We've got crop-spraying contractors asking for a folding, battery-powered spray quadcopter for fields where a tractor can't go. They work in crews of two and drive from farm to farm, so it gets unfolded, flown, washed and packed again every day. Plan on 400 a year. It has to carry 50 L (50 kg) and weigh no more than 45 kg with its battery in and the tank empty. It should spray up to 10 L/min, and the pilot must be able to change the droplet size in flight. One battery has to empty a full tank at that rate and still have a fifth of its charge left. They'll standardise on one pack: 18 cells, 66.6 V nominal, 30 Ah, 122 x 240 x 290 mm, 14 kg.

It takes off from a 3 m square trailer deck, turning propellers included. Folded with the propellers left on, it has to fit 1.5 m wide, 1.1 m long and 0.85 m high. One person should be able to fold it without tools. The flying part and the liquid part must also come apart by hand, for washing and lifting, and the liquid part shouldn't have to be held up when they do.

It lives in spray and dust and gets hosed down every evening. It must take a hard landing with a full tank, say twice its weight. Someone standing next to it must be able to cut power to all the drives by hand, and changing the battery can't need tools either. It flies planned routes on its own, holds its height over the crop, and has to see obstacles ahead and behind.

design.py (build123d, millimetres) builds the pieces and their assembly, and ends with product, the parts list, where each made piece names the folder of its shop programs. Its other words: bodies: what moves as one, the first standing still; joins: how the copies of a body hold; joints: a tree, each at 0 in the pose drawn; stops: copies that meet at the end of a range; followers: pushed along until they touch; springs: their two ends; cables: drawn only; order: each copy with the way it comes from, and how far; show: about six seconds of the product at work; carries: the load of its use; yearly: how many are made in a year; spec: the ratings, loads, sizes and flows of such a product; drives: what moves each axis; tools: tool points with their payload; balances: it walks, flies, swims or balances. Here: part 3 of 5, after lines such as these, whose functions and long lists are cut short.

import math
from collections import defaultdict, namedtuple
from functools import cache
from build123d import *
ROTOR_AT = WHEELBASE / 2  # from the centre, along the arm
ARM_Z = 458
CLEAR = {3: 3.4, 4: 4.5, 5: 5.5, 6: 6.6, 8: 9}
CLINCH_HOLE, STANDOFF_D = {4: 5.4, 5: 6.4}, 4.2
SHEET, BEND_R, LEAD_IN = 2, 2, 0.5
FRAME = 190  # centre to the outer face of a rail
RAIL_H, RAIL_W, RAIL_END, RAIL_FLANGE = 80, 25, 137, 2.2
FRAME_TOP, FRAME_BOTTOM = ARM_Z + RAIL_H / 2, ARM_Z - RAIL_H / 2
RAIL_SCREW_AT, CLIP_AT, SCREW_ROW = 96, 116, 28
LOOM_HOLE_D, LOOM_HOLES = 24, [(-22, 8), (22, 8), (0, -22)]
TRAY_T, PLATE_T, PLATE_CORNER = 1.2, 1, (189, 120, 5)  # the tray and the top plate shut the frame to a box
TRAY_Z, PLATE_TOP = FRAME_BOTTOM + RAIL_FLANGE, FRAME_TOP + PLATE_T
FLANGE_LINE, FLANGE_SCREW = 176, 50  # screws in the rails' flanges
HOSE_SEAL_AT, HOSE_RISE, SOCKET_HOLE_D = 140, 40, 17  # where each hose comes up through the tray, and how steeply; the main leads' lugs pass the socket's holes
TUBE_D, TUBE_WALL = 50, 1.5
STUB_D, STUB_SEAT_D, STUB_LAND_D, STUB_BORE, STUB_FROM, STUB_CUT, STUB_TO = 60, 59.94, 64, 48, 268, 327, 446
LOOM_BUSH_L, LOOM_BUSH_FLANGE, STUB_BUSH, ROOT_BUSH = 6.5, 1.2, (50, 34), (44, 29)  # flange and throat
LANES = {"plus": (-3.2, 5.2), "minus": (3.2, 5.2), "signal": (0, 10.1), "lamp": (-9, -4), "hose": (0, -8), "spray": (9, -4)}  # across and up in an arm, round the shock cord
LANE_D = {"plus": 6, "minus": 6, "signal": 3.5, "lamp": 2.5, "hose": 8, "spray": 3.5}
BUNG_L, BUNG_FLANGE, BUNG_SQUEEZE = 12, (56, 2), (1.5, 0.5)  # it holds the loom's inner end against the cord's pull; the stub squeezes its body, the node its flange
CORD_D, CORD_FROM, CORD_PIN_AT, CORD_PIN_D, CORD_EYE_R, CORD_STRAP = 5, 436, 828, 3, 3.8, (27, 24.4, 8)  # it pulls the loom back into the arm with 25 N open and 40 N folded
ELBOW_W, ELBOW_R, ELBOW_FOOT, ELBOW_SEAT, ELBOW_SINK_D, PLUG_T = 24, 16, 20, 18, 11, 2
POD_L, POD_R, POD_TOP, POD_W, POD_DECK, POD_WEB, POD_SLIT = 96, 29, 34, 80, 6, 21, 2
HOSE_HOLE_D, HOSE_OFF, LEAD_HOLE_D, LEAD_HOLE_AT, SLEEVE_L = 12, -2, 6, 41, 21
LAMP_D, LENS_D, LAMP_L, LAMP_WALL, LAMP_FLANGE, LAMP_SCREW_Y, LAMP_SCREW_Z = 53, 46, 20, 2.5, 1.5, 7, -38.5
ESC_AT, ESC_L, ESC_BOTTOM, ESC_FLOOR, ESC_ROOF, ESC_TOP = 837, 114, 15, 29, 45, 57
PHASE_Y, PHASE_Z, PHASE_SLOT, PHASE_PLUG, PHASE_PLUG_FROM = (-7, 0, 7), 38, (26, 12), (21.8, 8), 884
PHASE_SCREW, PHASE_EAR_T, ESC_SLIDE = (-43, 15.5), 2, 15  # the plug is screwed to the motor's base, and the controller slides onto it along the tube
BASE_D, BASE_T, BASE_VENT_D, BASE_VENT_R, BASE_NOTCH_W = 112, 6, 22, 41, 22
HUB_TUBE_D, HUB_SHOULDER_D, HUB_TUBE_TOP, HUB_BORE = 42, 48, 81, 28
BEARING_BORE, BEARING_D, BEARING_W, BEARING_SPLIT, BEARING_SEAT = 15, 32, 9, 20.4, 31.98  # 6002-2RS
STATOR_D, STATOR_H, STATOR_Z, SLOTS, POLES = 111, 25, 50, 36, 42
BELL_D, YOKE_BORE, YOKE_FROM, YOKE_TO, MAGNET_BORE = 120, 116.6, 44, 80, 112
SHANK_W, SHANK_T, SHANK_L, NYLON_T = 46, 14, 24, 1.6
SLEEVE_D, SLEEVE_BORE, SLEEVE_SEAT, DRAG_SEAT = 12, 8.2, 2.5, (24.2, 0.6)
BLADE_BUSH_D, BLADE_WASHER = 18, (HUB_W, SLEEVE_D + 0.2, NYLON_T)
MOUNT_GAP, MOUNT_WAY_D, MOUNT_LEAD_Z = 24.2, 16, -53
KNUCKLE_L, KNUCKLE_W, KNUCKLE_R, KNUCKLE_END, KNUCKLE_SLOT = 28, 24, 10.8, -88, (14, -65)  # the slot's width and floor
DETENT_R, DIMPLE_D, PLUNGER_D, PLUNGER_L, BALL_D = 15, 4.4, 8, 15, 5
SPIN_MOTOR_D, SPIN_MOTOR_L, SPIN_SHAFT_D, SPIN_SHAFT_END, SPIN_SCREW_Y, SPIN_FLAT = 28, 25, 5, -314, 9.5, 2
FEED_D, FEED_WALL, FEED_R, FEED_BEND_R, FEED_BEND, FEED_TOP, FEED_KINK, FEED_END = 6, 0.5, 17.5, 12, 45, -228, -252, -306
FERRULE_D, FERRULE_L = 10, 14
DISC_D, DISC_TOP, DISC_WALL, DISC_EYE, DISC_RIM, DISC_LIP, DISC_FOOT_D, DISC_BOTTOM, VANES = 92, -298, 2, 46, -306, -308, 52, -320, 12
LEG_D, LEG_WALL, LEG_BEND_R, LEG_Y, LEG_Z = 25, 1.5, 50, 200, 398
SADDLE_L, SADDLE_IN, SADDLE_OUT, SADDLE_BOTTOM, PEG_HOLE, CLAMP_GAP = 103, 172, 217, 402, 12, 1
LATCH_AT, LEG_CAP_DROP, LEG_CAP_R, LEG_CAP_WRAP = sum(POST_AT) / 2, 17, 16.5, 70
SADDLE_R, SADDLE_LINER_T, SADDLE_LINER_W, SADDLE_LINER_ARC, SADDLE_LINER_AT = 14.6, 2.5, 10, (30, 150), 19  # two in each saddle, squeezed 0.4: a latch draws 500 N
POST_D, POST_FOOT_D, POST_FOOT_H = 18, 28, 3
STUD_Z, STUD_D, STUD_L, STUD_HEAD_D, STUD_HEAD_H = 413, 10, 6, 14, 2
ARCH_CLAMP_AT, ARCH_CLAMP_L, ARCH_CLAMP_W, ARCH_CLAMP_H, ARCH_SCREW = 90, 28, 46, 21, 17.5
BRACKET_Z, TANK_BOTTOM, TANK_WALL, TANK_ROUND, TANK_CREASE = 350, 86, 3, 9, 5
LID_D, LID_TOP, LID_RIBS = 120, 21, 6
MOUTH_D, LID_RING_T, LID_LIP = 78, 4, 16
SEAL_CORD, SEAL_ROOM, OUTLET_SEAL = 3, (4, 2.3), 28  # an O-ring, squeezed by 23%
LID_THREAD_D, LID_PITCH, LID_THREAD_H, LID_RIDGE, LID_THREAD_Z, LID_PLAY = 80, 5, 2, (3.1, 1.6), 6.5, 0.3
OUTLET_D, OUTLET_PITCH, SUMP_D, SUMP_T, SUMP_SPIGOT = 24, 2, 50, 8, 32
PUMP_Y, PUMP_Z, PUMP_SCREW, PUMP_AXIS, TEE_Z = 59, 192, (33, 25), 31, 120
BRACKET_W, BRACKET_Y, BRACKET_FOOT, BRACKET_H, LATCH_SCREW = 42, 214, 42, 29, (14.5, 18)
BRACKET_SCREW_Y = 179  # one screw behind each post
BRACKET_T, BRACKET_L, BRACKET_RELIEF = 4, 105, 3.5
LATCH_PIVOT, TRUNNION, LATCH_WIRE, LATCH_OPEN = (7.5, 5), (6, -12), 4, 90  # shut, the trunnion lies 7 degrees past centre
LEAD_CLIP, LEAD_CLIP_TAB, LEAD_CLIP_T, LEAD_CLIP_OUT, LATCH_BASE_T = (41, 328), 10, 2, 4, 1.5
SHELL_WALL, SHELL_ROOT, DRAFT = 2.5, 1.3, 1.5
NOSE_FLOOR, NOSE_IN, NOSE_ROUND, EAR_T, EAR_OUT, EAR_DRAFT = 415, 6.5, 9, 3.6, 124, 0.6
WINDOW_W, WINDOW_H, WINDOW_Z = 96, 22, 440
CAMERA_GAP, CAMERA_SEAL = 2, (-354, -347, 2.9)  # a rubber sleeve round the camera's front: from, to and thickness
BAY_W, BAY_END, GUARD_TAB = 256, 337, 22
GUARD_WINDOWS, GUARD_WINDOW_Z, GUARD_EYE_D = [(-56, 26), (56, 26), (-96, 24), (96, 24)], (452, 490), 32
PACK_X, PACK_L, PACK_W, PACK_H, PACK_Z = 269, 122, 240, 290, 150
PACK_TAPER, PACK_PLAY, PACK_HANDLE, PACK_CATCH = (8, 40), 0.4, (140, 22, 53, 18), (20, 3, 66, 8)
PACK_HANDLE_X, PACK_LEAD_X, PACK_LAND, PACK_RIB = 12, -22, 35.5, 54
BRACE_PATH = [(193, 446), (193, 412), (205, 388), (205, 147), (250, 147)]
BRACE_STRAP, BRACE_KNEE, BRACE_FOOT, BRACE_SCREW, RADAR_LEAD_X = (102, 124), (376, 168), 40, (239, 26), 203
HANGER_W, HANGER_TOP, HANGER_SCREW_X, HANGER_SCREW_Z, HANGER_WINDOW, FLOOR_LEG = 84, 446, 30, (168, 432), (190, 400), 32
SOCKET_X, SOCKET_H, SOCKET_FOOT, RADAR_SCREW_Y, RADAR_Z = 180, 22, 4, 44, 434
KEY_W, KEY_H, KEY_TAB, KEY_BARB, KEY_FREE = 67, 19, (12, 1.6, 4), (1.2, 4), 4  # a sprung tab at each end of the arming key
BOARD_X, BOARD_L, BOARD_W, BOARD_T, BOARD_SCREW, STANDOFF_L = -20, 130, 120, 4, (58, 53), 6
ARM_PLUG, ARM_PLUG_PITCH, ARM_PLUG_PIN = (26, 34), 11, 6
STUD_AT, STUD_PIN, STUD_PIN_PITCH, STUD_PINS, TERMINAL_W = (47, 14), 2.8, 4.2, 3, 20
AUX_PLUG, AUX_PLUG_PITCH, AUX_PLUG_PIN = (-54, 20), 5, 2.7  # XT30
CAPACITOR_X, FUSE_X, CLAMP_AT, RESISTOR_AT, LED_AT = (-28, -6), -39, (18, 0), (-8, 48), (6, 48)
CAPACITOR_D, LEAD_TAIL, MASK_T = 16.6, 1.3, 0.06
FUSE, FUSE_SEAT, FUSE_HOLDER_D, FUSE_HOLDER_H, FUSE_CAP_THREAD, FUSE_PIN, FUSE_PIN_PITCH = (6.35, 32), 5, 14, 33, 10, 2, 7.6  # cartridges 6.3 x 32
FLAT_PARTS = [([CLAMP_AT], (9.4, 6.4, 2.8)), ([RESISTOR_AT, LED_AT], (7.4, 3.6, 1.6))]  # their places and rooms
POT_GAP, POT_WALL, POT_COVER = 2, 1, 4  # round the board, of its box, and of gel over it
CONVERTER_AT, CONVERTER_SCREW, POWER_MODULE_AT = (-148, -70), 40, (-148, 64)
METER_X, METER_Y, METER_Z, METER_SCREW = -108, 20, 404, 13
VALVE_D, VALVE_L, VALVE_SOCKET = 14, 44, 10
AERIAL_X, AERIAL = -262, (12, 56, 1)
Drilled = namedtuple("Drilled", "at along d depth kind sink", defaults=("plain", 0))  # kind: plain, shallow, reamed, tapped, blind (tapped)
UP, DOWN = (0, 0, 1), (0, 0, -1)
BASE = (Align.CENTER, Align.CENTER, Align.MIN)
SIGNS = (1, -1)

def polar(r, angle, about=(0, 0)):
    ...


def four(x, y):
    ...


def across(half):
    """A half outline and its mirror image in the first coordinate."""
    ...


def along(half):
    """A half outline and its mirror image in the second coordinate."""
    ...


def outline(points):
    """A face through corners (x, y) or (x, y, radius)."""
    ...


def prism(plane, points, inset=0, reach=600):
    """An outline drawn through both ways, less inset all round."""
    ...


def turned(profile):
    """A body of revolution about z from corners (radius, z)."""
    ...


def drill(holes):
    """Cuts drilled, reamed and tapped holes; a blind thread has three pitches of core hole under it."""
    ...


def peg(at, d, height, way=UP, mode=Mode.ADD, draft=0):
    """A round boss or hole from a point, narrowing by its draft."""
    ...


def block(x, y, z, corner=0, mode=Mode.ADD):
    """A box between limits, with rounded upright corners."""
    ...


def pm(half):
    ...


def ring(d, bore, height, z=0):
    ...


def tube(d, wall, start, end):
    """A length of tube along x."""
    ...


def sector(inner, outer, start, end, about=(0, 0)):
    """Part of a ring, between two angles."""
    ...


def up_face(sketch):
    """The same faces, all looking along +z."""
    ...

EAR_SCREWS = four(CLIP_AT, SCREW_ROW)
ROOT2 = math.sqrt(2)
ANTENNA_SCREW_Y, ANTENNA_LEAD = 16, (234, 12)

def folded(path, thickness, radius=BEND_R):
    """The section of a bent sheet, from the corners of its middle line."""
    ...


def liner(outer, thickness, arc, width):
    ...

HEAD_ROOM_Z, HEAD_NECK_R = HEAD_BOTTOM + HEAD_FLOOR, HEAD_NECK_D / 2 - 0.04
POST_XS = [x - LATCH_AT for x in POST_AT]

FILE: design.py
def make_saddle_liner():
    return liner(SADDLE_R, SADDLE_LINER_T, SADDLE_LINER_ARC, SADDLE_LINER_W)


LEG_CAP_HOLES = [Drilled((x, 0, -LEG_CAP_DROP), UP, CLEAR[6], 6) for x in POST_XS]


def leg_cap_section():
    with BuildSketch() as s:
        add(up_face(sector(LEG_D / 2, LEG_CAP_R, 270 - LEG_CAP_WRAP, 270 + LEG_CAP_WRAP)))
        add(outline(across([(POST_D / 2, -LEG_CAP_DROP, 1), polar(LEG_CAP_R, -35), polar(LEG_D / 2 + 2, -35)])))
        Circle(LEG_D / 2, mode=Mode.SUBTRACT)
    return s.sketch


def make_leg_cap():
    """It lies on two posts, under the leg's tube."""
    with BuildPart() as p:
        extrude(Plane.YZ * leg_cap_section(), amount=SADDLE_L / 2, both=True)
        drill(LEG_CAP_HOLES)
    return p.part


POST_H = LEG_Z - LEG_CAP_DROP - BRACKET_Z - BRACKET_T
POST_OUTSIDE = [(POST_D / 2, POST_H), (POST_D / 2, POST_FOOT_H + 1), (POST_FOOT_D / 2, POST_FOOT_H - 1), (POST_FOOT_D / 2, 0)]


def make_tank_post():
    """Tapped M6 right through."""
    return turned([*POST_OUTSIDE, (3, 0), (3, POST_H)])


def make_latch_stud():
    return turned([(CLEAR[6] / 2, 0), (STUD_D / 2, 0), (STUD_D / 2, STUD_L), (STUD_HEAD_D / 2, STUD_L), (STUD_HEAD_D / 2, STUD_L + STUD_HEAD_H), (CLEAR[6] / 2, STUD_L + STUD_HEAD_H)])


ARCH_CLAMP_HOLES = [Drilled((0, y, ARCH_CLAMP_H), DOWN, CLEAR[5], ARCH_CLAMP_H) for y in pm(ARCH_SCREW)]


def arch_clamp_section():
    with BuildSketch() as s:
        add(outline(across([(ARCH_CLAMP_W / 2, CLAMP_GAP / 2, 0.5), (ARCH_CLAMP_W / 2, ARCH_CLAMP_H, 1)])))
        Circle(LEG_D / 2, mode=Mode.SUBTRACT)
    return s.sketch


def make_arch_clamp():
    with BuildPart() as p:
        extrude(Plane.YZ * arch_clamp_section(), amount=ARCH_CLAMP_L / 2, both=True)
        drill(ARCH_CLAMP_HOLES)
    return p.part

BRACKET_PATH = [(-BRACKET_FOOT, BRACKET_T / 2), (-BRACKET_T / 2, BRACKET_T / 2), (-BRACKET_T / 2, BRACKET_H)]
BRACKET_HOLES = [
    *[Drilled((x, BRACKET_SCREW_Y - BRACKET_Y, 0), UP, CLEAR[5], BRACKET_T) for x in POST_XS],
    *[Drilled((x, LEG_Y - BRACKET_Y, 0), UP, CLEAR[6], BRACKET_T, sink=13.5) for x in POST_XS],
    *[Drilled((x, 0, LATCH_SCREW[1]), (0, -1, 0), CLINCH_HOLE[4], BRACKET_T) for x in pm(LATCH_SCREW[0])],
]


def make_latch_bracket():
    """Its foot lies on z = 0 and carries two posts; the face that carries the latch lies on y = 0."""
    wing, bend = BRACKET_W / 2 + BRACKET_RELIEF, -2 * BRACKET_T - BRACKET_RELIEF
    with BuildPart() as p:
        extrude(Plane.YZ * folded(BRACKET_PATH, BRACKET_T, BRACKET_T), amount=BRACKET_W / 2, both=True)
        with BuildSketch():
            add(outline(across([(BRACKET_L / 2, -BRACKET_FOOT, 6), (BRACKET_L / 2, 0, 8), (wing, 0, 2), (wing, bend), (BRACKET_W / 2, bend)])))
        extrude(amount=BRACKET_T)
        drill(BRACKET_HOLES)
    return p.part


# ---------------------------------------------------------------- battery bay

BAY_SIDE = (BAY_W - SHEET) / 2
GUARD_PATH = along([(FRAME + SHEET / 2, BAY_W / 2 - GUARD_TAB), (FRAME + SHEET / 2, BAY_SIDE), (BAY_END - SHEET / 2, BAY_SIDE)])
HANGER_XS = [PACK_X + x for x in pm(HANGER_SCREW_X)]


def make_battery_guard():
    middle, high = sum(GUARD_WINDOW_Z) / 2, GUARD_WINDOW_Z[1] - GUARD_WINDOW_Z[0]
    with BuildPart() as p:
        extrude(Plane.XY.offset(FRAME_BOTTOM + SHEET) * folded(GUARD_PATH, SHEET), amount=RAIL_H - SHEET, dir=UP)
        with BuildSketch(Plane.YZ.offset(BAY_END)):
            for y, width in GUARD_WINDOWS:
                with Locations((y, middle)):
                    RectangleRounded(width, high, 5)
            with Locations((0, middle)):
                Circle(GUARD_EYE_D / 2)
        extrude(amount=-SHEET, mode=Mode.SUBTRACT)
        with BuildSketch(Plane.XZ):
            with Locations(*[(x, middle) for x in HANGER_XS]):
                RectangleRounded(46, high, 5)
        extrude(amount=BAY_W, both=True, mode=Mode.SUBTRACT)
        drill([Drilled((FRAME, y, ARM_Z + z), (1, 0, 0), CLEAR[5], SHEET) for y, z in EAR_SCREWS]
              + [Drilled((x, BAY_W, HANGER_SCREW_Z[1]), (0, -1, 0), CLEAR[5], 2 * BAY_W) for x in HANGER_XS]
              + [Drilled((RADAR_LEAD_X, BAY_W / 2, ARM_Z + LOOM_HOLES[0][1]), (0, -1, 0), 5, SHEET)]
              + [Drilled((BAY_END, y, RADAR_Z), (-1, 0, 0), CLINCH_HOLE[4], SHEET) for y in pm(RADAR_SCREW_Y)])
    return p.part


def make_pack_hanger():
    """y is the height above the floor; its edges guide the pack's ribs, and its face the pack's lands."""
    with BuildPart() as p:
        with BuildSketch():
            add(outline(across([(HANGER_W / 2, PACK_Z + 6, 4), (HANGER_W / 2, HANGER_TOP, 8)])))
            add(outline(across([(22, HANGER_WINDOW[0], 8), (22, HANGER_WINDOW[1], 8)])), mode=Mode.SUBTRACT)
            with Locations(*across([(HANGER_SCREW_X, z) for z in HANGER_SCREW_Z])):
                Circle(CLINCH_HOLE[5] / 2, mode=Mode.SUBTRACT)
        extrude(amount=SHEET)
    return p.part


FLOOR_PATH = across([(-BAY_SIDE, FLOOR_LEG - SHEET), (-BAY_SIDE, -SHEET / 2)])


def make_pack_floor():
    with BuildPart() as p:
        extrude(Plane.YZ * folded(FLOOR_PATH, SHEET), amount=HANGER_W / 2, both=True)
        drill([Drilled((x, BAY_W, HANGER_SCREW_Z[0] - PACK_Z), (0, -1, 0), CLEAR[5], 2 * BAY_W) for x in pm(HANGER_SCREW_X)]
              + [Drilled((BRACE_SCREW[0] - PACK_X, y, 0), DOWN, CLINCH_HOLE[5], SHEET) for y in pm(BRACE_SCREW[1])])
    return p.part


BRACE_EARS = [(y, ARM_Z - SCREW_ROW) for y in pm(CLIP_AT)]


def make_pack_brace():
    """Two straps from the rear rail that meet under the pack's floor, and hold it sideways."""
    (inner, outer), (upper, lower), top = BRACE_STRAP, BRACE_KNEE, BRACE_PATH[0][1]
    with BuildPart() as p:
        extrude(Plane.XZ * folded(BRACE_PATH, SHEET), amount=outer, both=True)
        add(prism(Plane.YZ, across([(BRACE_FOOT, PACK_Z - 10), (BRACE_FOOT, lower, 10), (outer, upper, 10), (outer, top, 4), (inner, top, 4), (inner, upper, 10),
                                    (BRACE_FOOT - 18, lower + 20, 8)])), mode=Mode.INTERSECT)
        drill([Drilled((FRAME + SHEET, y, z), (1, 0, 0), CLEAR[5], SHEET) for y, z in BRACE_EARS]
              + [Drilled((BRACE_SCREW[0], y, PACK_Z - SHEET), DOWN, CLEAR[5], SHEET) for y in pm(BRACE_SCREW[1])])
    return p.part


# ---------------------------------------------------------------- bought units

def make_stator():
    with BuildPart() as p:
        add(ring(STATOR_D - 28, HUB_TUBE_D, STATOR_H, STATOR_Z))
        with Locations((0, 0, STATOR_Z + STATOR_H / 2)):
            with PolarLocations(STATOR_D / 2 - 9, SLOTS):
                Box(12, 5.6, STATOR_H + 10)
            with PolarLocations(STATOR_D / 2 - 2, SLOTS):
                Box(3.8, 7.4, STATOR_H)
    return p.part


def make_magnet_ring():
    with BuildPart() as p:
        with BuildSketch(Plane.XY.offset(STATOR_Z)):
            Circle(YOKE_BORE / 2 - 0.05)
            Circle(MAGNET_BORE / 2, mode=Mode.SUBTRACT)
            with PolarLocations(MAGNET_BORE / 2, POLES):
                Rectangle(5, 1.2, mode=Mode.SUBTRACT)
        extrude(amount=STATOR_H)
    return p.part


def make_unit(length, width, height, front=(), back=()):
    """A cased electronic unit on z = 0, with keyed plugs on its -x and +x faces."""
    with BuildPart() as p:
        block(pm(length / 2), pm(width / 2), (0, height), 3)
        chamfer(p.edges().group_by(Axis.Z)[-1], 1)
        for side, places in ((-1, front), (1, back)):
            for y in places:
                block(sorted((side * length / 2, side * (length / 2 + PLUG_OUT))), (y - 2.2, y + 2.2), (height / 2 - 3, height / 2 + 3))
    return p.part


PLUG_OUT = 4
ESC_MODULE, PHASE_TAIL = (812 - ESC_AT, 892 - ESC_AT), 2 - BASE_VENT_R


def phase_nose(play=0):
    """One corner is cut off, as its key."""
    y, z = (size / 2 + play for size in PHASE_PLUG)
    return outline([(y, z, 2), (-y + 2, z), (-y, z - 2), (-y, -z, 2), (y, -z, 2)])


def make_phase_plug():
    """It lies in the notch of the motor's base, about the motor's axis; the stator's three leads are soldered into its top."""
    top = POD_TOP + BASE_T
    with BuildPart() as p:
        extrude(Plane.YZ.offset(PHASE_PLUG_FROM - ROTOR_AT) * Pos(0, PHASE_Z) * phase_nose(), amount=ROTOR_AT - PHASE_PLUG_FROM + PHASE_TAIL - 5, dir=(1, 0, 0))
        block((PHASE_SCREW[0] - 6, PHASE_SCREW[0] + 4), pm(PHASE_SCREW[1] + 4), (top, top + PHASE_EAR_T), 3)
        for x, y in along([PHASE_SCREW]):
            peg((x, y, top), CLEAR[3], PHASE_EAR_T, mode=Mode.SUBTRACT)
    return p.part


def make_esc_module():
    with BuildPart() as p:
        block(ESC_MODULE, pm(20.5), (ESC_FLOOR + 1, ESC_ROOF), 2)
        extrude(Plane.YZ.offset(PHASE_PLUG_FROM - ESC_AT) * Pos(0, PHASE_Z) * phase_nose(0.1), amount=ESC_L, dir=(1, 0, 0), mode=Mode.SUBTRACT)
    return p.part


LAMP_BACK = 3


def make_lamp():
    spigot = TUBE_D / 2 - TUBE_WALL - 0.2
    return turned([(0, -LAMP_BACK), (spigot, -LAMP_BACK), (spigot, 0), (TUBE_D / 2 - 0.2, 0), (TUBE_D / 2 - 0.2, LAMP_FLANGE), (15, LAMP_FLANGE), (18, 12), (16.5, 12), (6, 5), (4, 8), (0, 9)])


SPIN_MOTOR_TOP = HEAD_ROOM_Z + SPIN_MOTOR_L


def make_disc_motor():
    with BuildPart() as p:
        add(turned([(0, SPIN_MOTOR_TOP), (SPIN_MOTOR_D / 2 - 3, SPIN_MOTOR_TOP), (SPIN_MOTOR_D / 2, SPIN_MOTOR_TOP - 3), (SPIN_MOTOR_D / 2, HEAD_ROOM_Z), (SPIN_SHAFT_D / 2 + 0.03, HEAD_ROOM_Z),
                    (SPIN_SHAFT_D / 2 + 0.03, SPIN_MOTOR_TOP - 3), (0, SPIN_MOTOR_TOP - 3)]))
        for y in pm(SPIN_SCREW_Y):
            peg((0, y, HEAD_ROOM_Z), 3, 6, mode=Mode.SUBTRACT)
    return p.part


def make_disc_shaft():
    with BuildPart() as p:
        peg((0, 0, SPIN_SHAFT_END), SPIN_SHAFT_D, SPIN_MOTOR_TOP - 3.1 - SPIN_SHAFT_END)
        block((SPIN_FLAT, 5), pm(5), (SPIN_SHAFT_END, DISC_RIM + 2), mode=Mode.SUBTRACT)
        peg((0, 0, SPIN_SHAFT_END), 3, 8, mode=Mode.SUBTRACT)
    return p.part


PUMP_TOP, PUMP_SHOULDER, PUMP_HEAD, PUMP_BOTTOM, PUMP_INLET = 37, 24, -22, -51, -64  # heights from the middle of its feet
PUMP_CAP_D, PUMP_MOTOR_D, PUMP_HEAD_W, PUMP_HEAD_L, PUMP_PLATE, PUMP_FOOT_HOLE = 44, 54, 52, 46, 3, 5.8
PORT_Z, PORT_D, PORT_END, PORT_SOCKET, PORT_DEPTH, PORT_BORE = -40, 13, 33, 8, 10, 5  # one outlet on each side of the head
PUMP_OUTLET_Y, PUMP_OUTLET_Z = 44, 25
COUPLING_D, COUPLING_FROM, COUPLING_TO, COUPLING_PIN = 18, 21, 45, (10, 14)  # heights from the port's axis: it stands between the pump's screws and leaves them free
PUMP_SOCKET, PUMP_PLUG = (13, 6, 6), (10, 24)  # the socket's place before the pump's axis, its width and depth; the plug's width and height


def make_pump():
    """Its feet lie on x = 0 and it stands out toward -x, with the inlet below."""
    x, half, front = -PUMP_AXIS, PUMP_HEAD_W / 2, -PUMP_AXIS - PUMP_HEAD_L / 2
    with BuildPart() as p:
        with BuildSketch(Plane.YZ):
            RectangleRounded(2 * PUMP_SCREW[0] + 16, 2 * PUMP_SCREW[1] + 16, 8)
            with Locations(*four(*PUMP_SCREW)):
                Circle(PUMP_FOOT_HOLE / 2, mode=Mode.SUBTRACT)
        extrude(amount=-PUMP_PLATE)
        block((x, -PUMP_PLATE), pm(18), (PUMP_HEAD - 8, PUMP_SHOULDER - 2))
        with Locations((x, 0, 0)):
            add(turned([(0, 0), (PUMP_MOTOR_D / 2, 0), (PUMP_MOTOR_D / 2, PUMP_SHOULDER, 3), (PUMP_CAP_D / 2, PUMP_SHOULDER), (PUMP_CAP_D / 2, PUMP_TOP, 2), (0, PUMP_TOP)]))
        for y in pm(PUMP_MOTOR_D / 2):
            peg((x, y, 0), 9, PUMP_SHOULDER - 7)
        block((x - half, x + half), pm(half + 1), (PUMP_HEAD, 2), 7)
        with BuildSketch(Plane.YZ.offset(front)):
            add(outline(across([(half, PUMP_HEAD), (half, PUMP_BOTTOM, 9)])))
        extrude(amount=PUMP_HEAD_L)
        for y in pm(10):
            peg((front, y, PUMP_HEAD - 12), 17, 6, (-1, 0, 0))
        for y, z in four(21, 17):
            peg((x - 15, y, z + PUMP_HEAD - 6), 6, 14, (-1, 0, 0))
        peg((x, 0, PUMP_BOTTOM), 10.5, PUMP_BOTTOM - PUMP_INLET, DOWN)
        peg((x, -PORT_END, PORT_Z), PORT_D, 2 * PORT_END, (0, 1, 0))
        peg((x, 0, PUMP_INLET), 7.5, 30, mode=Mode.SUBTRACT)
        peg((x, -PORT_END, PORT_Z), PORT_BORE, 2 * PORT_END, (0, 1, 0), Mode.SUBTRACT)
        for s in SIGNS:
            peg((x, s * PORT_END, PORT_Z), PORT_SOCKET, PORT_DEPTH, (0, -s, 0), Mode.SUBTRACT)
        peg((0, 0, -12), 2, PUMP_AXIS, (-1, 0, 0), Mode.SUBTRACT)
        peg((x - PUMP_SOCKET[0], 0, PUMP_TOP), *PUMP_SOCKET[1:], DOWN, Mode.SUBTRACT)
        with Locations((x, 0, 0)):
            add(turned([(0, -24), (4.05, -24), (4.05, -18), (12, -18), (12, -6), (4.05, -6), (4.05, 2), (17, 2), (17, 26), (4.05, 26), (4.05, 32), (0, 32)]), mode=Mode.SUBTRACT)
    return p.part


def make_pump_rotor():
    with BuildPart() as p:
        add(turned([(0, -23.9), (4, -23.9), (4, 3), (16.5, 3), (16.5, 25), (4, 25), (4, 31.9), (0, 31.9)]))
        peg((1.5, 0, -16), 19, 8)
    return p.part


def make_outlet_elbow():
    """Its stem runs along -y into the pump's outboard port, whose mouth is y = 0; its coupling looks up. The valve in it is not drawn."""
    out = PUMP_OUTLET_Y - PORT_END
    with BuildPart() as p:
        peg((0, -PORT_DEPTH, 0), PORT_SOCKET, PORT_DEPTH, (0, 1, 0))
        peg((0, 0, 0), 11, out + 5.5, (0, 1, 0))
        peg((0, out, 0), 9, COUPLING_FROM)
        peg((0, out, COUPLING_FROM), COUPLING_D, COUPLING_TO - COUPLING_FROM)
        peg((0, -PORT_DEPTH, 0), PORT_BORE, PORT_DEPTH + out + 2.5, (0, 1, 0), Mode.SUBTRACT)
        peg((0, out, 0), 4.5, COUPLING_TO, mode=Mode.SUBTRACT)
        peg((0, out, COUPLING_TO), *COUPLING_PIN, DOWN, Mode.SUBTRACT)
    return p.part


def make_hose_plug():
    """The hose's half of the coupling, whose mouth is z = 0; its barb looks up."""
    r, deep, top = COUPLING_PIN[0] / 2, COUPLING_PIN[1], PUMP_OUTLET_Z - PORT_Z - COUPLING_TO
    return turned([(r, -deep), (r, 0), (8, 0), (8, top - 12), (3.25, top - 12), (3.25, top), (2.25, top), (2.25, -deep)])


def make_pump_plug():
    """It stands on the pump's cap, z = 0, and takes the lead from above."""
    pin, r, high = PUMP_SOCKET[1] / 2, PUMP_PLUG[0] / 2, PUMP_PLUG[1]
    return turned([(0, -PUMP_SOCKET[2]), (pin, -PUMP_SOCKET[2]), (pin, 0), (r, 0), (r, high), (0, high)])


def make_port_plug():
    """It shuts the inboard port, whose mouth is z = 0."""
    return turned([(0, -PORT_DEPTH), (PORT_SOCKET / 2, -PORT_DEPTH), (PORT_SOCKET / 2, 0), (PORT_D / 2, 0), (PORT_D / 2, 3, 1), (0, 3)])


TEE_HALF, TEE_BRANCH, TEE_LEAN = 22, 26, 55


def make_inlet_elbow():
    """Its socket looks up at the pump's barb, and its stem runs along -y into the tee."""
    reach, rise = PUMP_Y - TEE_HALF + 12, PUMP_Z + PUMP_BOTTOM - TEE_Z - 2
    with BuildPart() as p:
        peg((0, 0, -7), 15, rise + 7)
        peg((0, 0, 0), 10, reach, (0, -1, 0))
        peg((0, 0, rise), 10.5, rise - (PUMP_Z + PUMP_INLET - TEE_Z), DOWN, Mode.SUBTRACT)
        peg((0, 0, -4), 8.5, rise, mode=Mode.SUBTRACT)
        peg((0, 0, 0), 7.5, reach, (0, -1, 0), Mode.SUBTRACT)
    return p.part


TEE_WAY = (math.cos(math.radians(TEE_LEAN)), 0, -math.sin(math.radians(TEE_LEAN)))


def make_inlet_tee():
    with BuildPart() as p:
        peg((0, -TEE_HALF, 0), 15, 2 * TEE_HALF, (0, 1, 0))
        peg((0, 0, 0), 10.5, TEE_BRANCH, TEE_WAY)
        for s in SIGNS:
            peg((0, s * (TEE_HALF - 4), 0), 17, 4, (0, s, 0))
            peg((0, s * TEE_HALF, 0), 10, 12, (0, -s, 0), Mode.SUBTRACT)
        peg((0, -TEE_HALF, 0), 9, 2 * TEE_HALF, (0, 1, 0), Mode.SUBTRACT)
        peg((0, 0, 0), 8, TEE_BRANCH, TEE_WAY, Mode.SUBTRACT)
    return p.part


OUTLET_FLANGE, OUTLET_DROP, OUTLET_BARB, OUTLET_THREAD_L = (40, 5), 12, 32, SUMP_T + TANK_WALL


def make_o_ring(bore):
    with BuildPart() as p:
        Torus((bore + SEAL_CORD) / 2, SEAL_CORD / 2)
    return p.part


def seal_groove(bore, z):
    middle = bore + SEAL_CORD
    return ring(middle + SEAL_ROOM[0], middle - SEAL_ROOM[0], SEAL_ROOM[1], z)


def make_sump_boss():
    """It is spun into the tank's floor; z = 0 is its own flat face, on which the outlet seals."""
    return turned([(OUTLET_D / 2, 0), (SUMP_D / 2, 0), (SUMP_D / 2, SUMP_T), (SUMP_SPIGOT / 2, SUMP_T), (SUMP_SPIGOT / 2, OUTLET_THREAD_L), (OUTLET_D / 2, OUTLET_THREAD_L)])


def make_tank_outlet():
    """A strainer that screws into the sump's boss until its flange seats on z = 0; its barb swivels."""
    strainer = OUTLET_D - 4
    with BuildPart() as p:
        with BuildSketch():
            RegularPolygon(OUTLET_FLANGE[0] / 2, 6, major_radius=False)
        extrude(amount=-OUTLET_FLANGE[1])
        add(seal_groove(OUTLET_SEAL, -SEAL_ROOM[1]), mode=Mode.SUBTRACT)
        peg((0, 0, -OUTLET_DROP - 8), OUTLET_D, OUTLET_DROP + 8 + OUTLET_THREAD_L)
        peg((0, 0, OUTLET_THREAD_L), strainer, 38)
        peg((0, 0, -OUTLET_DROP), 10.5, OUTLET_BARB, (-1, 0, 0))
        peg((0, 0, -OUTLET_DROP - 6), strainer - 4, OUTLET_DROP + 6 + OUTLET_THREAD_L + 36, mode=Mode.SUBTRACT)
        peg((0, 0, -OUTLET_DROP), 8, OUTLET_BARB, (-1, 0, 0), Mode.SUBTRACT)
        for angle in (0, 60, 120):
            with Locations(Location((0, 0, OUTLET_THREAD_L), angle)):
                Box(OUTLET_D, 3, 32, align=BASE, mode=Mode.SUBTRACT)
    return p.part


METER_BARB, METER_STUB_D = 32, 8


def make_flow_meter():
    """Two turbine channels; it hangs from z = 0."""
    z = METER_Z - TRAY_Z
    with BuildPart() as p:
        block(pm(22), pm(METER_Y + 16), (z - 9, 0), 10)
        for y in pm(METER_Y):
            peg((-METER_BARB, y, z), 6.5, METER_BARB, (1, 0, 0))
            peg((0, y, z), METER_STUB_D, METER_BARB, (1, 0, 0))
            peg((-METER_BARB, y, z), 5, 2 * METER_BARB, (1, 0, 0), Mode.SUBTRACT)
        for x in pm(METER_SCREW):
            peg((x, 0, 0), 4, 10, DOWN, Mode.SUBTRACT)
    return p.part


def make_converter():
    with BuildPart() as p:
        block(pm(22), pm(CONVERTER_SCREW + 6), (0, 2), 4)
        block(pm(22), pm(CONVERTER_SCREW - 6), (2, 22), 4)
        for y in pm(CONVERTER_SCREW):
            peg((0, y, 0), CLEAR[4], 2, mode=Mode.SUBTRACT)
    return p.part


def make_rear_radar():
    with BuildPart() as p:
        block(pm(RADAR_SCREW_Y + 6), pm(12), (0, 2), 4)
        block(pm(RADAR_SCREW_Y - 6), pm(12), (2, 16), 5)
        for x in pm(RADAR_SCREW_Y):
            peg((x, 0, 0), CLEAR[4], 2, mode=Mode.SUBTRACT)
    return p.part


CAMERA_X, CAMERA_H, CAMERA_FRONT = -338, 35, (WINDOW_W - 2 * CAMERA_GAP, WINDOW_H - 2 * CAMERA_GAP, 6 - CAMERA_GAP)


def make_camera():
    """A camera between two lamps; it stands on z = 0 and looks along -x."""
    z = WINDOW_Z - NOSE_FLOOR - SHELL_WALL
    with BuildPart() as p:
        block((-2, 10), pm(38), (0, CAMERA_H), 2)
        with BuildSketch(Plane(origin=(-2, 0, z), x_dir=(0, 1, 0), z_dir=(-1, 0, 0))):
            RectangleRounded(*CAMERA_FRONT)
        extrude(amount=CAMERA_X - 2 - CAMERA_SEAL[0])
        for y, d in ((0, 12), (-30, 15), (30, 15)):
            peg((CAMERA_SEAL[0] - CAMERA_X, y, z), d, 1, (-1, 0, 0))
    return p.part


def make_camera_seal():
    """The window squeezes it by a sixth."""
    (width, height, corner), (start, end, thick) = CAMERA_FRONT, CAMERA_SEAL
    with BuildPart() as p:
        with BuildSketch(Plane.YZ.offset(start)):
            RectangleRounded(width + 2 * thick, height + 2 * thick, corner + thick)
            RectangleRounded(width, height, corner, mode=Mode.SUBTRACT)
        extrude(amount=end - start)
    return p.part


ANTENNA_BASE = 8


def make_antenna():
    with BuildPart() as p:
        block(pm(13), pm(ANTENNA_SCREW_Y + 6), (0, ANTENNA_BASE), 5)
        add(turned([(0, ANTENNA_BASE), (11, ANTENNA_BASE), (11, 18), (9.5, 19), (9.5, 57, 2), (0, 57)]))
        for y in pm(ANTENNA_SCREW_Y):
            peg((0, y, 0), CLEAR[4], ANTENNA_BASE, mode=Mode.SUBTRACT)
    return p.part


KEY_BLADE_Y, BATTERY_LEAD_Y, SOCKET_HALF, SOCKET_SPIGOT, BATTERY_PLUG_L = 16, 13, 16, 6, 18
KEY_TAB_IN, KEY_ROOT = KEY_W / 2 - KEY_TAB[1], KEY_H - KEY_TAB[2]
PLUG_NOSE, PLUG_PIN, PLUG_SLEEVE = (40, 13, 13), (8, 11), 15  # the pack's live contacts lie 4 deep in its plug's nose; the pins are on the dead side, in a well


def plug_nose(play=0):
    """Two corners are cut off, as its key."""
    y, z = (size / 2 + play for size in PLUG_NOSE[:2])
    return outline(across([(y, -z, 2), (y, z - 3), (y - 3, z)]))


def make_battery_socket():
    """Its leads leave downward, through two spigots that close the holes in the frame."""
    ledge, slot = SOCKET_H - KEY_BARB[1], pm(KEY_TAB[0] / 2 + 0.5)
    with BuildPart() as p:
        block(pm(SOCKET_HALF), pm(FLANGE_SCREW + 10), (0, SOCKET_FOOT), 3)
        block(pm(SOCKET_HALF), pm(42), (SOCKET_FOOT, SOCKET_H), 3)
        extrude(Plane.YZ.offset(SOCKET_HALF) * Pos(0, SOCKET_H / 2) * plug_nose(0.1), amount=PLUG_NOSE[2], dir=(-1, 0, 0), mode=Mode.SUBTRACT)
        for s in SIGNS:
            peg((FLANGE_LINE - SOCKET_X, s * STUD_AT[1], 0), SOCKET_HOLE_D - 0.2, SOCKET_SPIGOT, DOWN)
            peg((FLANGE_LINE - SOCKET_X, s * FLANGE_SCREW, 0), CLEAR[4], SOCKET_FOOT, mode=Mode.SUBTRACT)
            block((-5.1, -0.9), (s * KEY_BLADE_Y - 7.1, s * KEY_BLADE_Y + 7.1), (8, SOCKET_H), mode=Mode.SUBTRACT)
            block(slot, sorted((s * (KEY_TAB_IN - 2.5), s * (KEY_W / 2 + 0.2))), (ledge, SOCKET_H), mode=Mode.SUBTRACT)
            block(slot, sorted((s * (KEY_TAB_IN - 2.5), s * (KEY_W / 2 + 2))), (ledge - 6, ledge), mode=Mode.SUBTRACT)
            peg((SOCKET_HALF - PLUG_NOSE[2], s * BATTERY_LEAD_Y, SOCKET_H / 2), *PLUG_PIN, (1, 0, 0))
    return p.part


def make_arming_key():
    with BuildPart() as p:
        block((-9, 9), pm(KEY_TAB_IN - 2.5), (0, KEY_H), 3)
        block(pm(KEY_TAB[0] / 2), pm(KEY_W / 2), (KEY_ROOT, KEY_H))
        for s in SIGNS:
            block((-5, -1), (s * KEY_BLADE_Y - 7, s * KEY_BLADE_Y + 7), (-13, 0))
    return p.part


def make_key_tab():
    """It latches in the socket; the key comes out only while both tabs are pinched."""
    out, barb = KEY_W / 2, -KEY_BARB[1] - 0.1
    return prism(Plane.YZ, [(KEY_TAB_IN, KEY_ROOT), (out, KEY_ROOT), (out, barb), (out + KEY_BARB[0], barb), (out - 1, barb - 4.5), (KEY_TAB_IN, barb - 4.5)], reach=KEY_TAB[0] / 2)


def make_battery_plug():
    with BuildPart() as p:
        block((0, BATTERY_PLUG_L), pm(BATTERY_LEAD_Y + 10), pm(8), 3)
        extrude(Plane.YZ * plug_nose(), amount=PLUG_NOSE[2], dir=(-1, 0, 0))
        for y in pm(BATTERY_LEAD_Y):
            peg((-PLUG_NOSE[2], y, 0), PLUG_PIN[0], PLUG_SLEEVE, (1, 0, 0), Mode.SUBTRACT)
    return p.part


def make_battery():
    """Tapered ribs and lands find the hangers. The thumb of the hand on its handle frees the catch from the guard's eye."""
    (lead_in, taper), edge, side = PACK_TAPER, HANGER_W / 2 + PACK_PLAY, PACK_W / 2
    (span, grip, high, bar), (width, thick, length, barb) = PACK_HANDLE, PACK_CATCH
    back, hook = PACK_L / 2, sum(GUARD_WINDOW_Z) / 2 + math.sqrt(GUARD_EYE_D ** 2 - width ** 2) / 2 - PACK_Z
    with BuildPart() as p:
        block(pm(back), pm(side), (0, PACK_H), 6)
        chamfer(p.edges().group_by(Axis.Z)[0], 4)
        for out, corners in ((BAY_W / 2 - 2 * SHEET - PACK_PLAY, [(PACK_LAND, 0), (PACK_RIB, 0), (PACK_RIB, PACK_H), (PACK_LAND, PACK_H)]),
                             (BAY_W / 2 - SHEET - 0.6, [(edge + lead_in, 0), (PACK_RIB, 0), (PACK_RIB, PACK_H), (edge, PACK_H), (edge, 2 * taper)])):
            ramps = prism(Plane.YZ, across([(side, 4), (out, taper), (out, PACK_H - taper), (side, PACK_H)]))
            add([ramps & prism(Plane.XZ, [(s * x, z) for x, z in corners]) for s in SIGNS])
        block((BRACE_SCREW[0] - PACK_X - 10, BRACE_SCREW[0] - PACK_X + 10), pm(BRACE_FOOT), (0, 4), 4, Mode.SUBTRACT)
        with BuildSketch(Plane.YZ.offset(PACK_HANDLE_X)):
            add(outline(across([(span / 2, PACK_H), (span / 2, PACK_H + high, bar)])))
            add(outline(across([(span / 2 - bar, PACK_H), (span / 2 - bar, PACK_H + high - bar, 6)])), mode=Mode.SUBTRACT)
        extrude(amount=grip / 2, both=True)
        add(prism(Plane.XZ, [(back - thick, PACK_H), (back, PACK_H), (back, hook - 22), (back + barb, hook - 2), (back + barb, hook), (back, hook),
                             (back, PACK_H + length), (back - thick, PACK_H + length)], reach=width / 2))
    return p.part


ARM_PLUG_H, AUX_PLUG_H, LUG_REACH, LUG_Z, LUG_D, TERMINAL_H, BOOT_WALL, BOOT_GRIP = 24, 14, 30, 16.5, 11, 23, 1.5, 0.5
TERMINAL_SEAT, PALM_D, PALM_T = 11, 16, 3  # a lug DIN 46235, 25 mm2 for M8


def make_board_plug(pitch, height):
    """A keyed socket with its plug in it."""
    with BuildPart() as p:
        with BuildSketch():
            add(outline(along([(-pitch, pitch / 2), (0.7 * pitch, pitch / 2), (pitch, 0.2 * pitch)])))
        extrude(amount=height)
    return p.part


def make_power_terminal():
    with BuildPart() as p:
        block(pm(TERMINAL_W / 2), pm(TERMINAL_W / 2), (0, TERMINAL_SEAT), 1)
        peg((0, 0, TERMINAL_SEAT), 8, TERMINAL_H - TERMINAL_SEAT)
    return p.part


def make_cable_lug():
    with BuildPart() as p:
        peg((0, 0, TERMINAL_SEAT), PALM_D, PALM_T)
        block((0, PALM_D), pm(LUG_D / 2 - 1), (TERMINAL_SEAT, TERMINAL_SEAT + PALM_T))
        peg((TERMINAL_W / 2, 0, LUG_Z), LUG_D, LUG_REACH - TERMINAL_W / 2, (1, 0, 0))
        peg((0, 0, TERMINAL_SEAT), 8.4, PALM_T, mode=Mode.SUBTRACT)
    return p.part


def make_fuse_holder():
    """It stands out of the gel, so that its fuse is changed through the hatch."""
    r, bore = FUSE_HOLDER_D / 2, FUSE[0] / 2 + 0.1
    return turned([(0, 0), (r, 0), (r, FUSE_HOLDER_H), (FUSE_CAP_THREAD / 2, FUSE_HOLDER_H), (FUSE_CAP_THREAD / 2, FUSE_HOLDER_H - 7), (bore, FUSE_HOLDER_H - 7), (bore, FUSE_SEAT), (0, FUSE_SEAT)])


def make_fuse():
    with BuildPart() as p:
        Cylinder(FUSE[0] / 2, FUSE[1], align=BASE)
    return p.part


def make_fuse_cap():
    r, bore, end = FUSE_CAP_THREAD / 2, FUSE[0] / 2 + 0.1, FUSE_SEAT + FUSE[1]
    return turned([(0, end), (bore, end), (bore, FUSE_HOLDER_H - 6), (r, FUSE_HOLDER_H - 6), (r, FUSE_HOLDER_H), (FUSE_HOLDER_D / 2, FUSE_HOLDER_H), (FUSE_HOLDER_D / 2, end + 4, 1.5), (0, end + 4)])


def make_terminal_boot():
    """Its skirt is stretched over the terminal and pressed into the gel; the lug's barrel has a sleeve of heat shrink."""
    half, neck, roof = TERMINAL_W / 2, LUG_D / 2, TERMINAL_H + 2
    with BuildPart() as p:
        block(pm(half + BOOT_WALL), pm(half + BOOT_WALL), (POT_COVER - BOOT_GRIP, roof + BOOT_WALL), 1 + BOOT_WALL)
        block((0, LUG_REACH), pm(neck + BOOT_WALL), (LUG_Z - neck, roof + BOOT_WALL))
        block(pm(half - BOOT_GRIP), pm(half - BOOT_GRIP), (0, roof), 1, Mode.SUBTRACT)
        block((0, LUG_REACH), pm(neck), (LUG_Z - neck, roof), mode=Mode.SUBTRACT)
    return p.part


POT_FLOOR, POT_TOP = TRAY_T - STANDOFF_L, BOARD_T + POT_COVER  # from the board's underside
POT_ROOM = (pm(BOARD_L / 2 + POT_GAP), pm(BOARD_W / 2 + POT_GAP))


def make_potting_box():
    with BuildPart() as p:
        block(*[pm(half + POT_WALL) for _, half in POT_ROOM], (POT_FLOOR, POT_TOP + 1), 4 + POT_WALL)
        block(*POT_ROOM, (POT_FLOOR + POT_WALL, POT_TOP + 1), 4, Mode.SUBTRACT)
        for x, y in four(*BOARD_SCREW):
            peg((x, y, POT_FLOOR), 4.2, POT_WALL, mode=Mode.SUBTRACT)
    return p.part


def make_potting():
    """The gel round the board and over it; the taller parts stand out of it."""
    with BuildPart() as p:
        block(*POT_ROOM, (POT_FLOOR + POT_WALL, POT_TOP), 4)
        block(pm(BOARD_L / 2), pm(BOARD_W / 2), (-MASK_T, BOARD_T + MASK_T), 4, Mode.SUBTRACT)
        for x in CAPACITOR_X:
            peg((x, 0, -LEAD_TAIL), CAPACITOR_D, POT_TOP + LEAD_TAIL, mode=Mode.SUBTRACT)
        for places, room in FLAT_PARTS:
            with Locations(*[(x, y, BOARD_T) for x, y in places]):
                Box(*room, align=BASE, mode=Mode.SUBTRACT)
        for x, y in four(*BOARD_SCREW):
            peg((x, y, POT_FLOOR), 4.2, -POT_FLOOR, mode=Mode.SUBTRACT)
            peg((x, y, BOARD_T), 6, POT_COVER, mode=Mode.SUBTRACT)
        with BuildSketch(Plane.XY.offset(BOARD_T)):
            for places, size in ((four(*ARM_PLUG), (2 * ARM_PLUG_PITCH, ARM_PLUG_PITCH)), (along([AUX_PLUG]), (2 * AUX_PLUG_PITCH, AUX_PLUG_PITCH)), (along([STUD_AT]), (TERMINAL_W, TERMINAL_W))):
                with Locations(*places):
                    Rectangle(*size)
            with Locations(*along([(FUSE_X, AUX_PLUG[1])])):
                Circle(FUSE_HOLDER_D / 2)
        extrude(amount=POT_COVER, mode=Mode.SUBTRACT)
    return p.part


LATCH_HALF, LATCH_CHEEK, LATCH_PIN_D, TRUNNION_D, TRUNNION_PIN_D, LOOP_R = 6.5, 1.5, 4, 8, 5, (STUD_HEAD_D + 1 + LATCH_WIRE) / 2  # the slack eye lifts over the stud's head
EYE_THREAD, EYE_NUT_H = (TRUNNION[1] + 16, TRUNNION[1] - TRUNNION_D / 2), 2.7  # M5, from and to
LOOP_CENTRE = (0, STUD_Z - BRACKET_Z - LATCH_SCREW[1] + (STUD_D + LATCH_WIRE) / 2 - LOOP_R)
LATCH_GRIP = Plane(origin=(0, 17, -18), x_dir=(1, 0, 0), z_dir=(0, math.sin(math.radians(24)), -math.cos(math.radians(24))))


def make_toggle_latch():
    """The base, with a rivet for the lever in each of its ears; it lies on y = 0, with the screws at z = 0."""
    y, z = LATCH_PIVOT
    with BuildPart() as p:
        with BuildSketch(Plane.XZ):
            RectangleRounded(2 * LATCH_SCREW[0] + 10, 20, 4)
            with Locations(*across([(LATCH_SCREW[0], 0)])):
                Circle(CLEAR[4] / 2, mode=Mode.SUBTRACT)
        extrude(amount=-LATCH_BASE_T)
        add(prism(Plane.YZ, [(0, z - 6), (y + 4, z - 4, 3), (y + 4, z + 4, 3), (0, z + 5)], reach=LATCH_HALF + 0.2 + LATCH_BASE_T))
        block(pm(LATCH_HALF + 0.2), (LATCH_BASE_T, 2 * y), pm(20), mode=Mode.SUBTRACT)
        for s in SIGNS:
            peg((s * (LATCH_HALF + 1), y, z), LATCH_PIN_D, 1 + LATCH_CHEEK, (-s, 0, 0))
    return p.part


def make_latch_lever():
    """Its belly meets the base when it is shut, its heel when it is open."""
    y, z = LATCH_PIVOT
    heel = z + y - LATCH_BASE_T
    with BuildPart() as p:
        add(prism(Plane.YZ, [(y - 4, z + 3), (y, heel), (y + 4, heel), (19, -18), (15, -19), (LATCH_BASE_T, -17), (LATCH_BASE_T, -7)], reach=LATCH_HALF))
        block(pm(LATCH_HALF - LATCH_CHEEK), (0, 30), pm(30), mode=Mode.SUBTRACT)
        with BuildSketch(LATCH_GRIP):
            Rectangle(2 * LATCH_HALF, 3)
        extrude(amount=22)
        for at, d in ((LATCH_PIVOT, LATCH_PIN_D), (TRUNNION, TRUNNION_PIN_D)):
            peg((-LATCH_HALF, *at), d + 0.1, 2 * LATCH_HALF, (1, 0, 0), Mode.SUBTRACT)
    return p.part


def make_latch_trunnion():
    """The eye's shank is screwed through it."""
    y, z = TRUNNION
    with BuildPart() as p:
        peg((-LATCH_HALF, y, z), TRUNNION_PIN_D, 2 * LATCH_HALF, (1, 0, 0))
        peg((LATCH_CHEEK + 0.1 - LATCH_HALF, y, z), TRUNNION_D, 2 * (LATCH_HALF - LATCH_CHEEK - 0.1), (1, 0, 0))
        peg((0, y, z - TRUNNION_D), 5, 2 * TRUNNION_D, mode=Mode.SUBTRACT)
    return p.part


def make_latch_loop():
    """An eye that hangs on the stud's neck; its threaded shank sets the latch's pull."""
    y = TRUNNION[0]
    with BuildPart() as p:
        with Locations(Location((0, y, LOOP_CENTRE[1]), (90, 0, 0))):
            Torus(LOOP_R, LATCH_WIRE / 2)
        peg((0, y, EYE_THREAD[1]), 5, LOOP_CENTRE[1] - LOOP_R - EYE_THREAD[1])
    return p.part

def make_latch_grip():
    with BuildPart() as p:
        with BuildSketch(LATCH_GRIP.offset(2)):
            RectangleRounded(15, 7, 2.5)
        extrude(amount=29)
        fillet(p.edges().sort_by(Axis(LATCH_GRIP.origin, LATCH_GRIP.z_dir))[-8:], 2)
        with BuildSketch(LATCH_GRIP):
            Rectangle(2 * LATCH_HALF, 3)
        extrude(amount=22, mode=Mode.SUBTRACT)
    return p.part


def make_lead_clip():
    """Its tab lies on x = 0, with the screw on the x axis."""
    with BuildPart() as p:
        block((-LEAD_CLIP_T, 0), (-LEAD_CLIP_TAB, 5), pm(4.5))
        peg((-LEAD_CLIP_OUT, -LEAD_CLIP_TAB, -4.5), 7, 9)
        peg((-LEAD_CLIP_OUT, -LEAD_CLIP_TAB, -4.5), 4.4, 9, mode=Mode.SUBTRACT)
        block((-LEAD_CLIP_OUT - 5, -LEAD_CLIP_OUT), (-LEAD_CLIP_TAB - 1.7, -LEAD_CLIP_TAB + 1.7), pm(5), mode=Mode.SUBTRACT)  # the lead pulls out to the front
        peg((0, 0, 0), CLEAR[5], LEAD_CLIP_T, (-1, 0, 0), Mode.SUBTRACT)
    return p.part


def make_tube_plug():
    bore = LEG_D / 2 - LEG_WALL + 0.25
    return turned([(0, PLUG_T), (LEG_D / 2, PLUG_T, 1.5), (LEG_D / 2, 0), (bore, 0), (bore, -10), (bore - 1.5, -10), (bore - 1.5, 0), (0, 0)])


def make_phase_grommet():
    """It seals on the plug's nose; z = 0 is the outside of the cap."""
    with BuildPart() as p:
        for more, height in ((0.3, -SHEET), (3, 1.5)):
            with BuildSketch():
                RectangleRounded(PHASE_SLOT[0] + more, PHASE_SLOT[1] + more, 4 + more / 2)
                add(phase_nose(-0.25), mode=Mode.SUBTRACT)
            extrude(amount=height)
    return p.part


def make_sleeve_grommet(hole, bore, length=SLEEVE_L):
    return turned([(bore / 2, 1), (hole / 2 + 1.5, 1), (hole / 2 + 1.5, 0), (hole / 2 + 0.15, 0), (hole / 2 + 0.15, -length), (bore / 2, -length)])


def make_sealing_grommet(hole, bore=0, rise=90, oversize=0.05):
    """A plug that grips its lead, which may pass at a slant; z = 0 is the outside of the panel."""
    way, r = Vector(polar(1, rise)[0], 0, polar(1, rise)[1]), (1 + oversize) * hole / 2
    with BuildPart() as p:
        add(turned([(0, 1), (r + 1.2, 1), (r + 1.2, 0), (r, 0), (r, -SHEET - 0.5), (0, -SHEET - 0.5)]))
        if bore:
            peg(Vector(0, 0, -TRAY_T / 2) - way * hole, bore, 2 * hole, way, Mode.SUBTRACT)
    return p.part


def make_loom_bush(hole, flange, throat):
    """The loom slides over its rounded throat as the arm folds."""
    r = hole / 2 + 0.04
    return turned([(r - 0.5, -LOOM_BUSH_L), (r, 1 - LOOM_BUSH_L), (r, 0), (flange / 2, 0), (flange / 2, LOOM_BUSH_FLANGE), (throat / 2, LOOM_BUSH_FLANGE, 5), (throat / 2, -LOOM_BUSH_L, 2)])


def make_loom_bung():
    """It grips each lead and the hose, and shuts the stub; z = 0 is the stub's inner end."""
    r, flange, thick = STUB_BORE / 2 + BUNG_SQUEEZE[0], BUNG_FLANGE[0], BUNG_FLANGE[1] + BUNG_SQUEEZE[1]
    with BuildPart() as p:
        add(turned([(0, -BUNG_L), (r - 2, -BUNG_L), (r, 3 - BUNG_L), (r, 0), (flange / 2, 0), (flange / 2, thick), (0, thick)]))
        for lane, (y, z) in LANES.items():
            peg((-y, z, -BUNG_L), LANE_D[lane], BUNG_L + thick, mode=Mode.SUBTRACT)
    return p.part


def make_loom_cord():
    """As stretched in the open arm, along x. Its strap is drawn tight round the loom; its eye hangs on a pin across the tube."""
    outside, inside, width = CORD_STRAP
    with BuildPart() as p:
        add(tube(outside, (outside - inside) / 2, CORD_FROM - width / 2, CORD_FROM + width / 2))
        block((CORD_FROM - width / 2, CORD_FROM + width / 2), pm((outside + inside) / 4), pm(1))
        peg((CORD_FROM, 0, 0), CORD_D, CORD_PIN_AT - CORD_FROM, (1, 0, 0))
        peg((CORD_PIN_AT, -CORD_D / 2 - 0.5, 0), 2 * CORD_EYE_R, CORD_D + 1, (0, 1, 0))
        peg((CORD_PIN_AT, -CORD_D, 0), CORD_PIN_D + 0.06, 2 * CORD_D, (0, 1, 0), Mode.SUBTRACT)
    return p.part


LID_ROOT, LID_CREST = LID_THREAD_D / 2 - LID_THREAD_H, LID_THREAD_D / 2


def thread_ridge(root, crest, z):
    """One right-hand turn of the lid's trapezoidal thread, from this height up."""
    foot = root + math.copysign(0.5, root - crest)
    with BuildPart() as p:
        with BuildSketch(Plane.XZ):
            add(outline([(foot, z - LID_RIDGE[0] / 2), (crest, z - LID_RIDGE[1] / 2), (crest, z + LID_RIDGE[1] / 2), (foot, z + LID_RIDGE[0] / 2)]))
        sweep(path=Helix(LID_PITCH, LID_PITCH, root, (0, 0, z), mode=Mode.PRIVATE), is_frenet=True)
    return p.part


def make_lid_ring():
    """It is spun into the mouth; z = 0 is the top of the tank's neck."""
    bore, spigot = LID_CREST + LID_PLAY, MOUTH_D / 2
    with BuildPart() as p:
        add(turned([(spigot - 3, -TANK_WALL), (spigot, -TANK_WALL), (spigot, 0), (LID_D / 2 - 6, 0), (LID_D / 2 - 6, LID_RING_T), (bore + 3.5, LID_RING_T),
                    (bore + 3.5, LID_LIP), (bore, LID_LIP), (bore, LID_RING_T), (spigot - 3, LID_RING_T)]))
        add(thread_ridge(bore, LID_ROOT + LID_PLAY, LID_THREAD_Z + LID_PITCH / 2))
    return p.part


def make_filler_lid():
    """Its own gasket seats on the ring's lip; the breather in its middle lets air in as the tank drains."""
    r, male, under = LID_D / 2, LID_ROOT, LID_TOP - 3
    with BuildPart() as p:
        add(turned([(1, under), (male - 3, under), (male - 3, LID_RING_T + 0.6), (male, LID_RING_T + 0.6), (male, LID_LIP), (male + 6, LID_LIP), (male + 6, under),
                    (r - 3, under), (r - 3, LID_RING_T + 0.5), (r, LID_RING_T + 0.5), (r - 1, LID_TOP, 4), (23, LID_TOP), (22.5, LID_TOP + 2.5), (20.5, LID_TOP + 2.5), (20, LID_TOP),
                    (6, LID_TOP), (6, LID_TOP + 3, 1.5), (1, LID_TOP + 3)]))
        add(thread_ridge(LID_ROOT, LID_CREST, LID_THREAD_Z))
        with BuildSketch(Plane.XY.offset(LID_TOP - 1)):
            with PolarLocations(r - 13, LID_RIBS):
                SlotOverall(28, 3.5)
        extrude(amount=5, taper=3)
        with BuildSketch(Plane.XY.offset(LID_RING_T + 0.5)):
            with PolarLocations(r - 1, LID_RIBS):
                RectangleRounded(4, 9, 1.5)
        extrude(amount=LID_TOP - LID_RING_T - 1)
    return p.part


def make_blade_bush():
    """It comes in the blade; shorter than the shank, so that the washers bear on the blade."""
    return ring(BLADE_BUSH_D, SLEEVE_D + 0.05, SHANK_T - 0.4, 0.2 - SHANK_T / 2)


BALL_Y = (KNUCKLE_W - DIMPLE_D + BALL_D * ROOT2) / 2  # in a dimple
BALL_LIFT, PLUNGER_NOSE = (KNUCKLE_W + BALL_D) / 2 - BALL_Y + 0.3, MOUNT_GAP / 2 + 0.2 - BALL_Y


def make_plunger():
    """The body of a ball plunger, about its ball's centre; the spring in it is not drawn."""
    with BuildPart() as p:
        add(turned([(BALL_D / 2 + 0.03, PLUNGER_NOSE), (PLUNGER_D / 2 - 0.8, PLUNGER_NOSE), (PLUNGER_D / 2, PLUNGER_NOSE + 0.8), (PLUNGER_D / 2, PLUNGER_NOSE + PLUNGER_L),
                    (0, PLUNGER_NOSE + PLUNGER_L), (0, BALL_D / 2 + BALL_LIFT), (BALL_D / 2 + 0.03, BALL_D / 2 + BALL_LIFT)]))
        with BuildSketch(Plane.XY.offset(PLUNGER_NOSE + PLUNGER_L)):
            RegularPolygon(2, 6, major_radius=False)
        extrude(amount=-3, mode=Mode.SUBTRACT)
    return p.part


def make_plunger_ball():
    with BuildPart() as p:
        Sphere(BALL_D / 2)
    return p.part


def make_hose_ferrule():
    """With the end of the hose that it crimps onto the feed tube."""
    top, bore = FEED_TOP + 2, FEED_D / 2 - FEED_WALL
    return turned([(FEED_D / 2, top - FERRULE_L), (FERRULE_D / 2, top - FERRULE_L), (FERRULE_D / 2, top), (bore, top), (bore, FEED_TOP), (FEED_D / 2, FEED_TOP)])


def make_aerial():
    with BuildPart() as p:
        block(pm(AERIAL[0] / 2), pm(AERIAL[1] / 2), (0, AERIAL[2]), 2)
    return p.part


def make_drip_valve():
    """It is pushed onto an outlet of the flow meter, whose end is z = 0, and takes the hose on its barb."""
    top = VALVE_L - VALVE_SOCKET
    return turned([(METER_STUB_D / 2, -VALVE_SOCKET), (VALVE_D / 2, -VALVE_SOCKET), (VALVE_D / 2, top - 12), (3.25, top - 12), (3.25, top), (2.4, top), (2.4, 0), (METER_STUB_D / 2, 0)])


def make_standoff(length):
    return ring(STANDOFF_D, 3, length)


def make_washer(d, bore, thickness):
    return ring(d, bore, thickness)


def make_bearing_ring(outer):
    return ring(BEARING_D, BEARING_SPLIT + 0.6, BEARING_W) if outer else ring(BEARING_SPLIT, BEARING_BORE, BEARING_W)


# ---------------------------------------------------------------- assembly, in the order of the work
# Every screw into metal is set with medium thread lock; it is listed as a join only on pivots and shafts
# The tray, the top plate, the node covers, the nose and the battery socket are bedded on silicone

PLACES, BODIES = defaultdict(list), defaultdict(list, tank=[])
JOINS, JOINTS, STOPS, DRIVES, SPRINGS, FOLLOWERS = [], [], [], [], [], []
HERE, FLIP, HALF_TURN = Location(), Rot(180, 0, 0), Rot(0, 0, 180)
PLUS_X, MINUS_X, PLUS_Y, MINUS_Y = (1, 0, 0), (-1, 0, 0), (0, 1, 0), (0, -1, 0)
BUTTON, CAP, SUNK_SCREW, TAPPING = "Button screw", "Cap screw", "Sunk screw", "Tapping screw"


def point(frame, at):
    return (frame * Pos(*at)).position


def listed(vector):
    return [round(c, 4) + 0.0 for c in vector]


def heading(frame, way):
    return listed((point(frame, way) - frame.position).normalized())
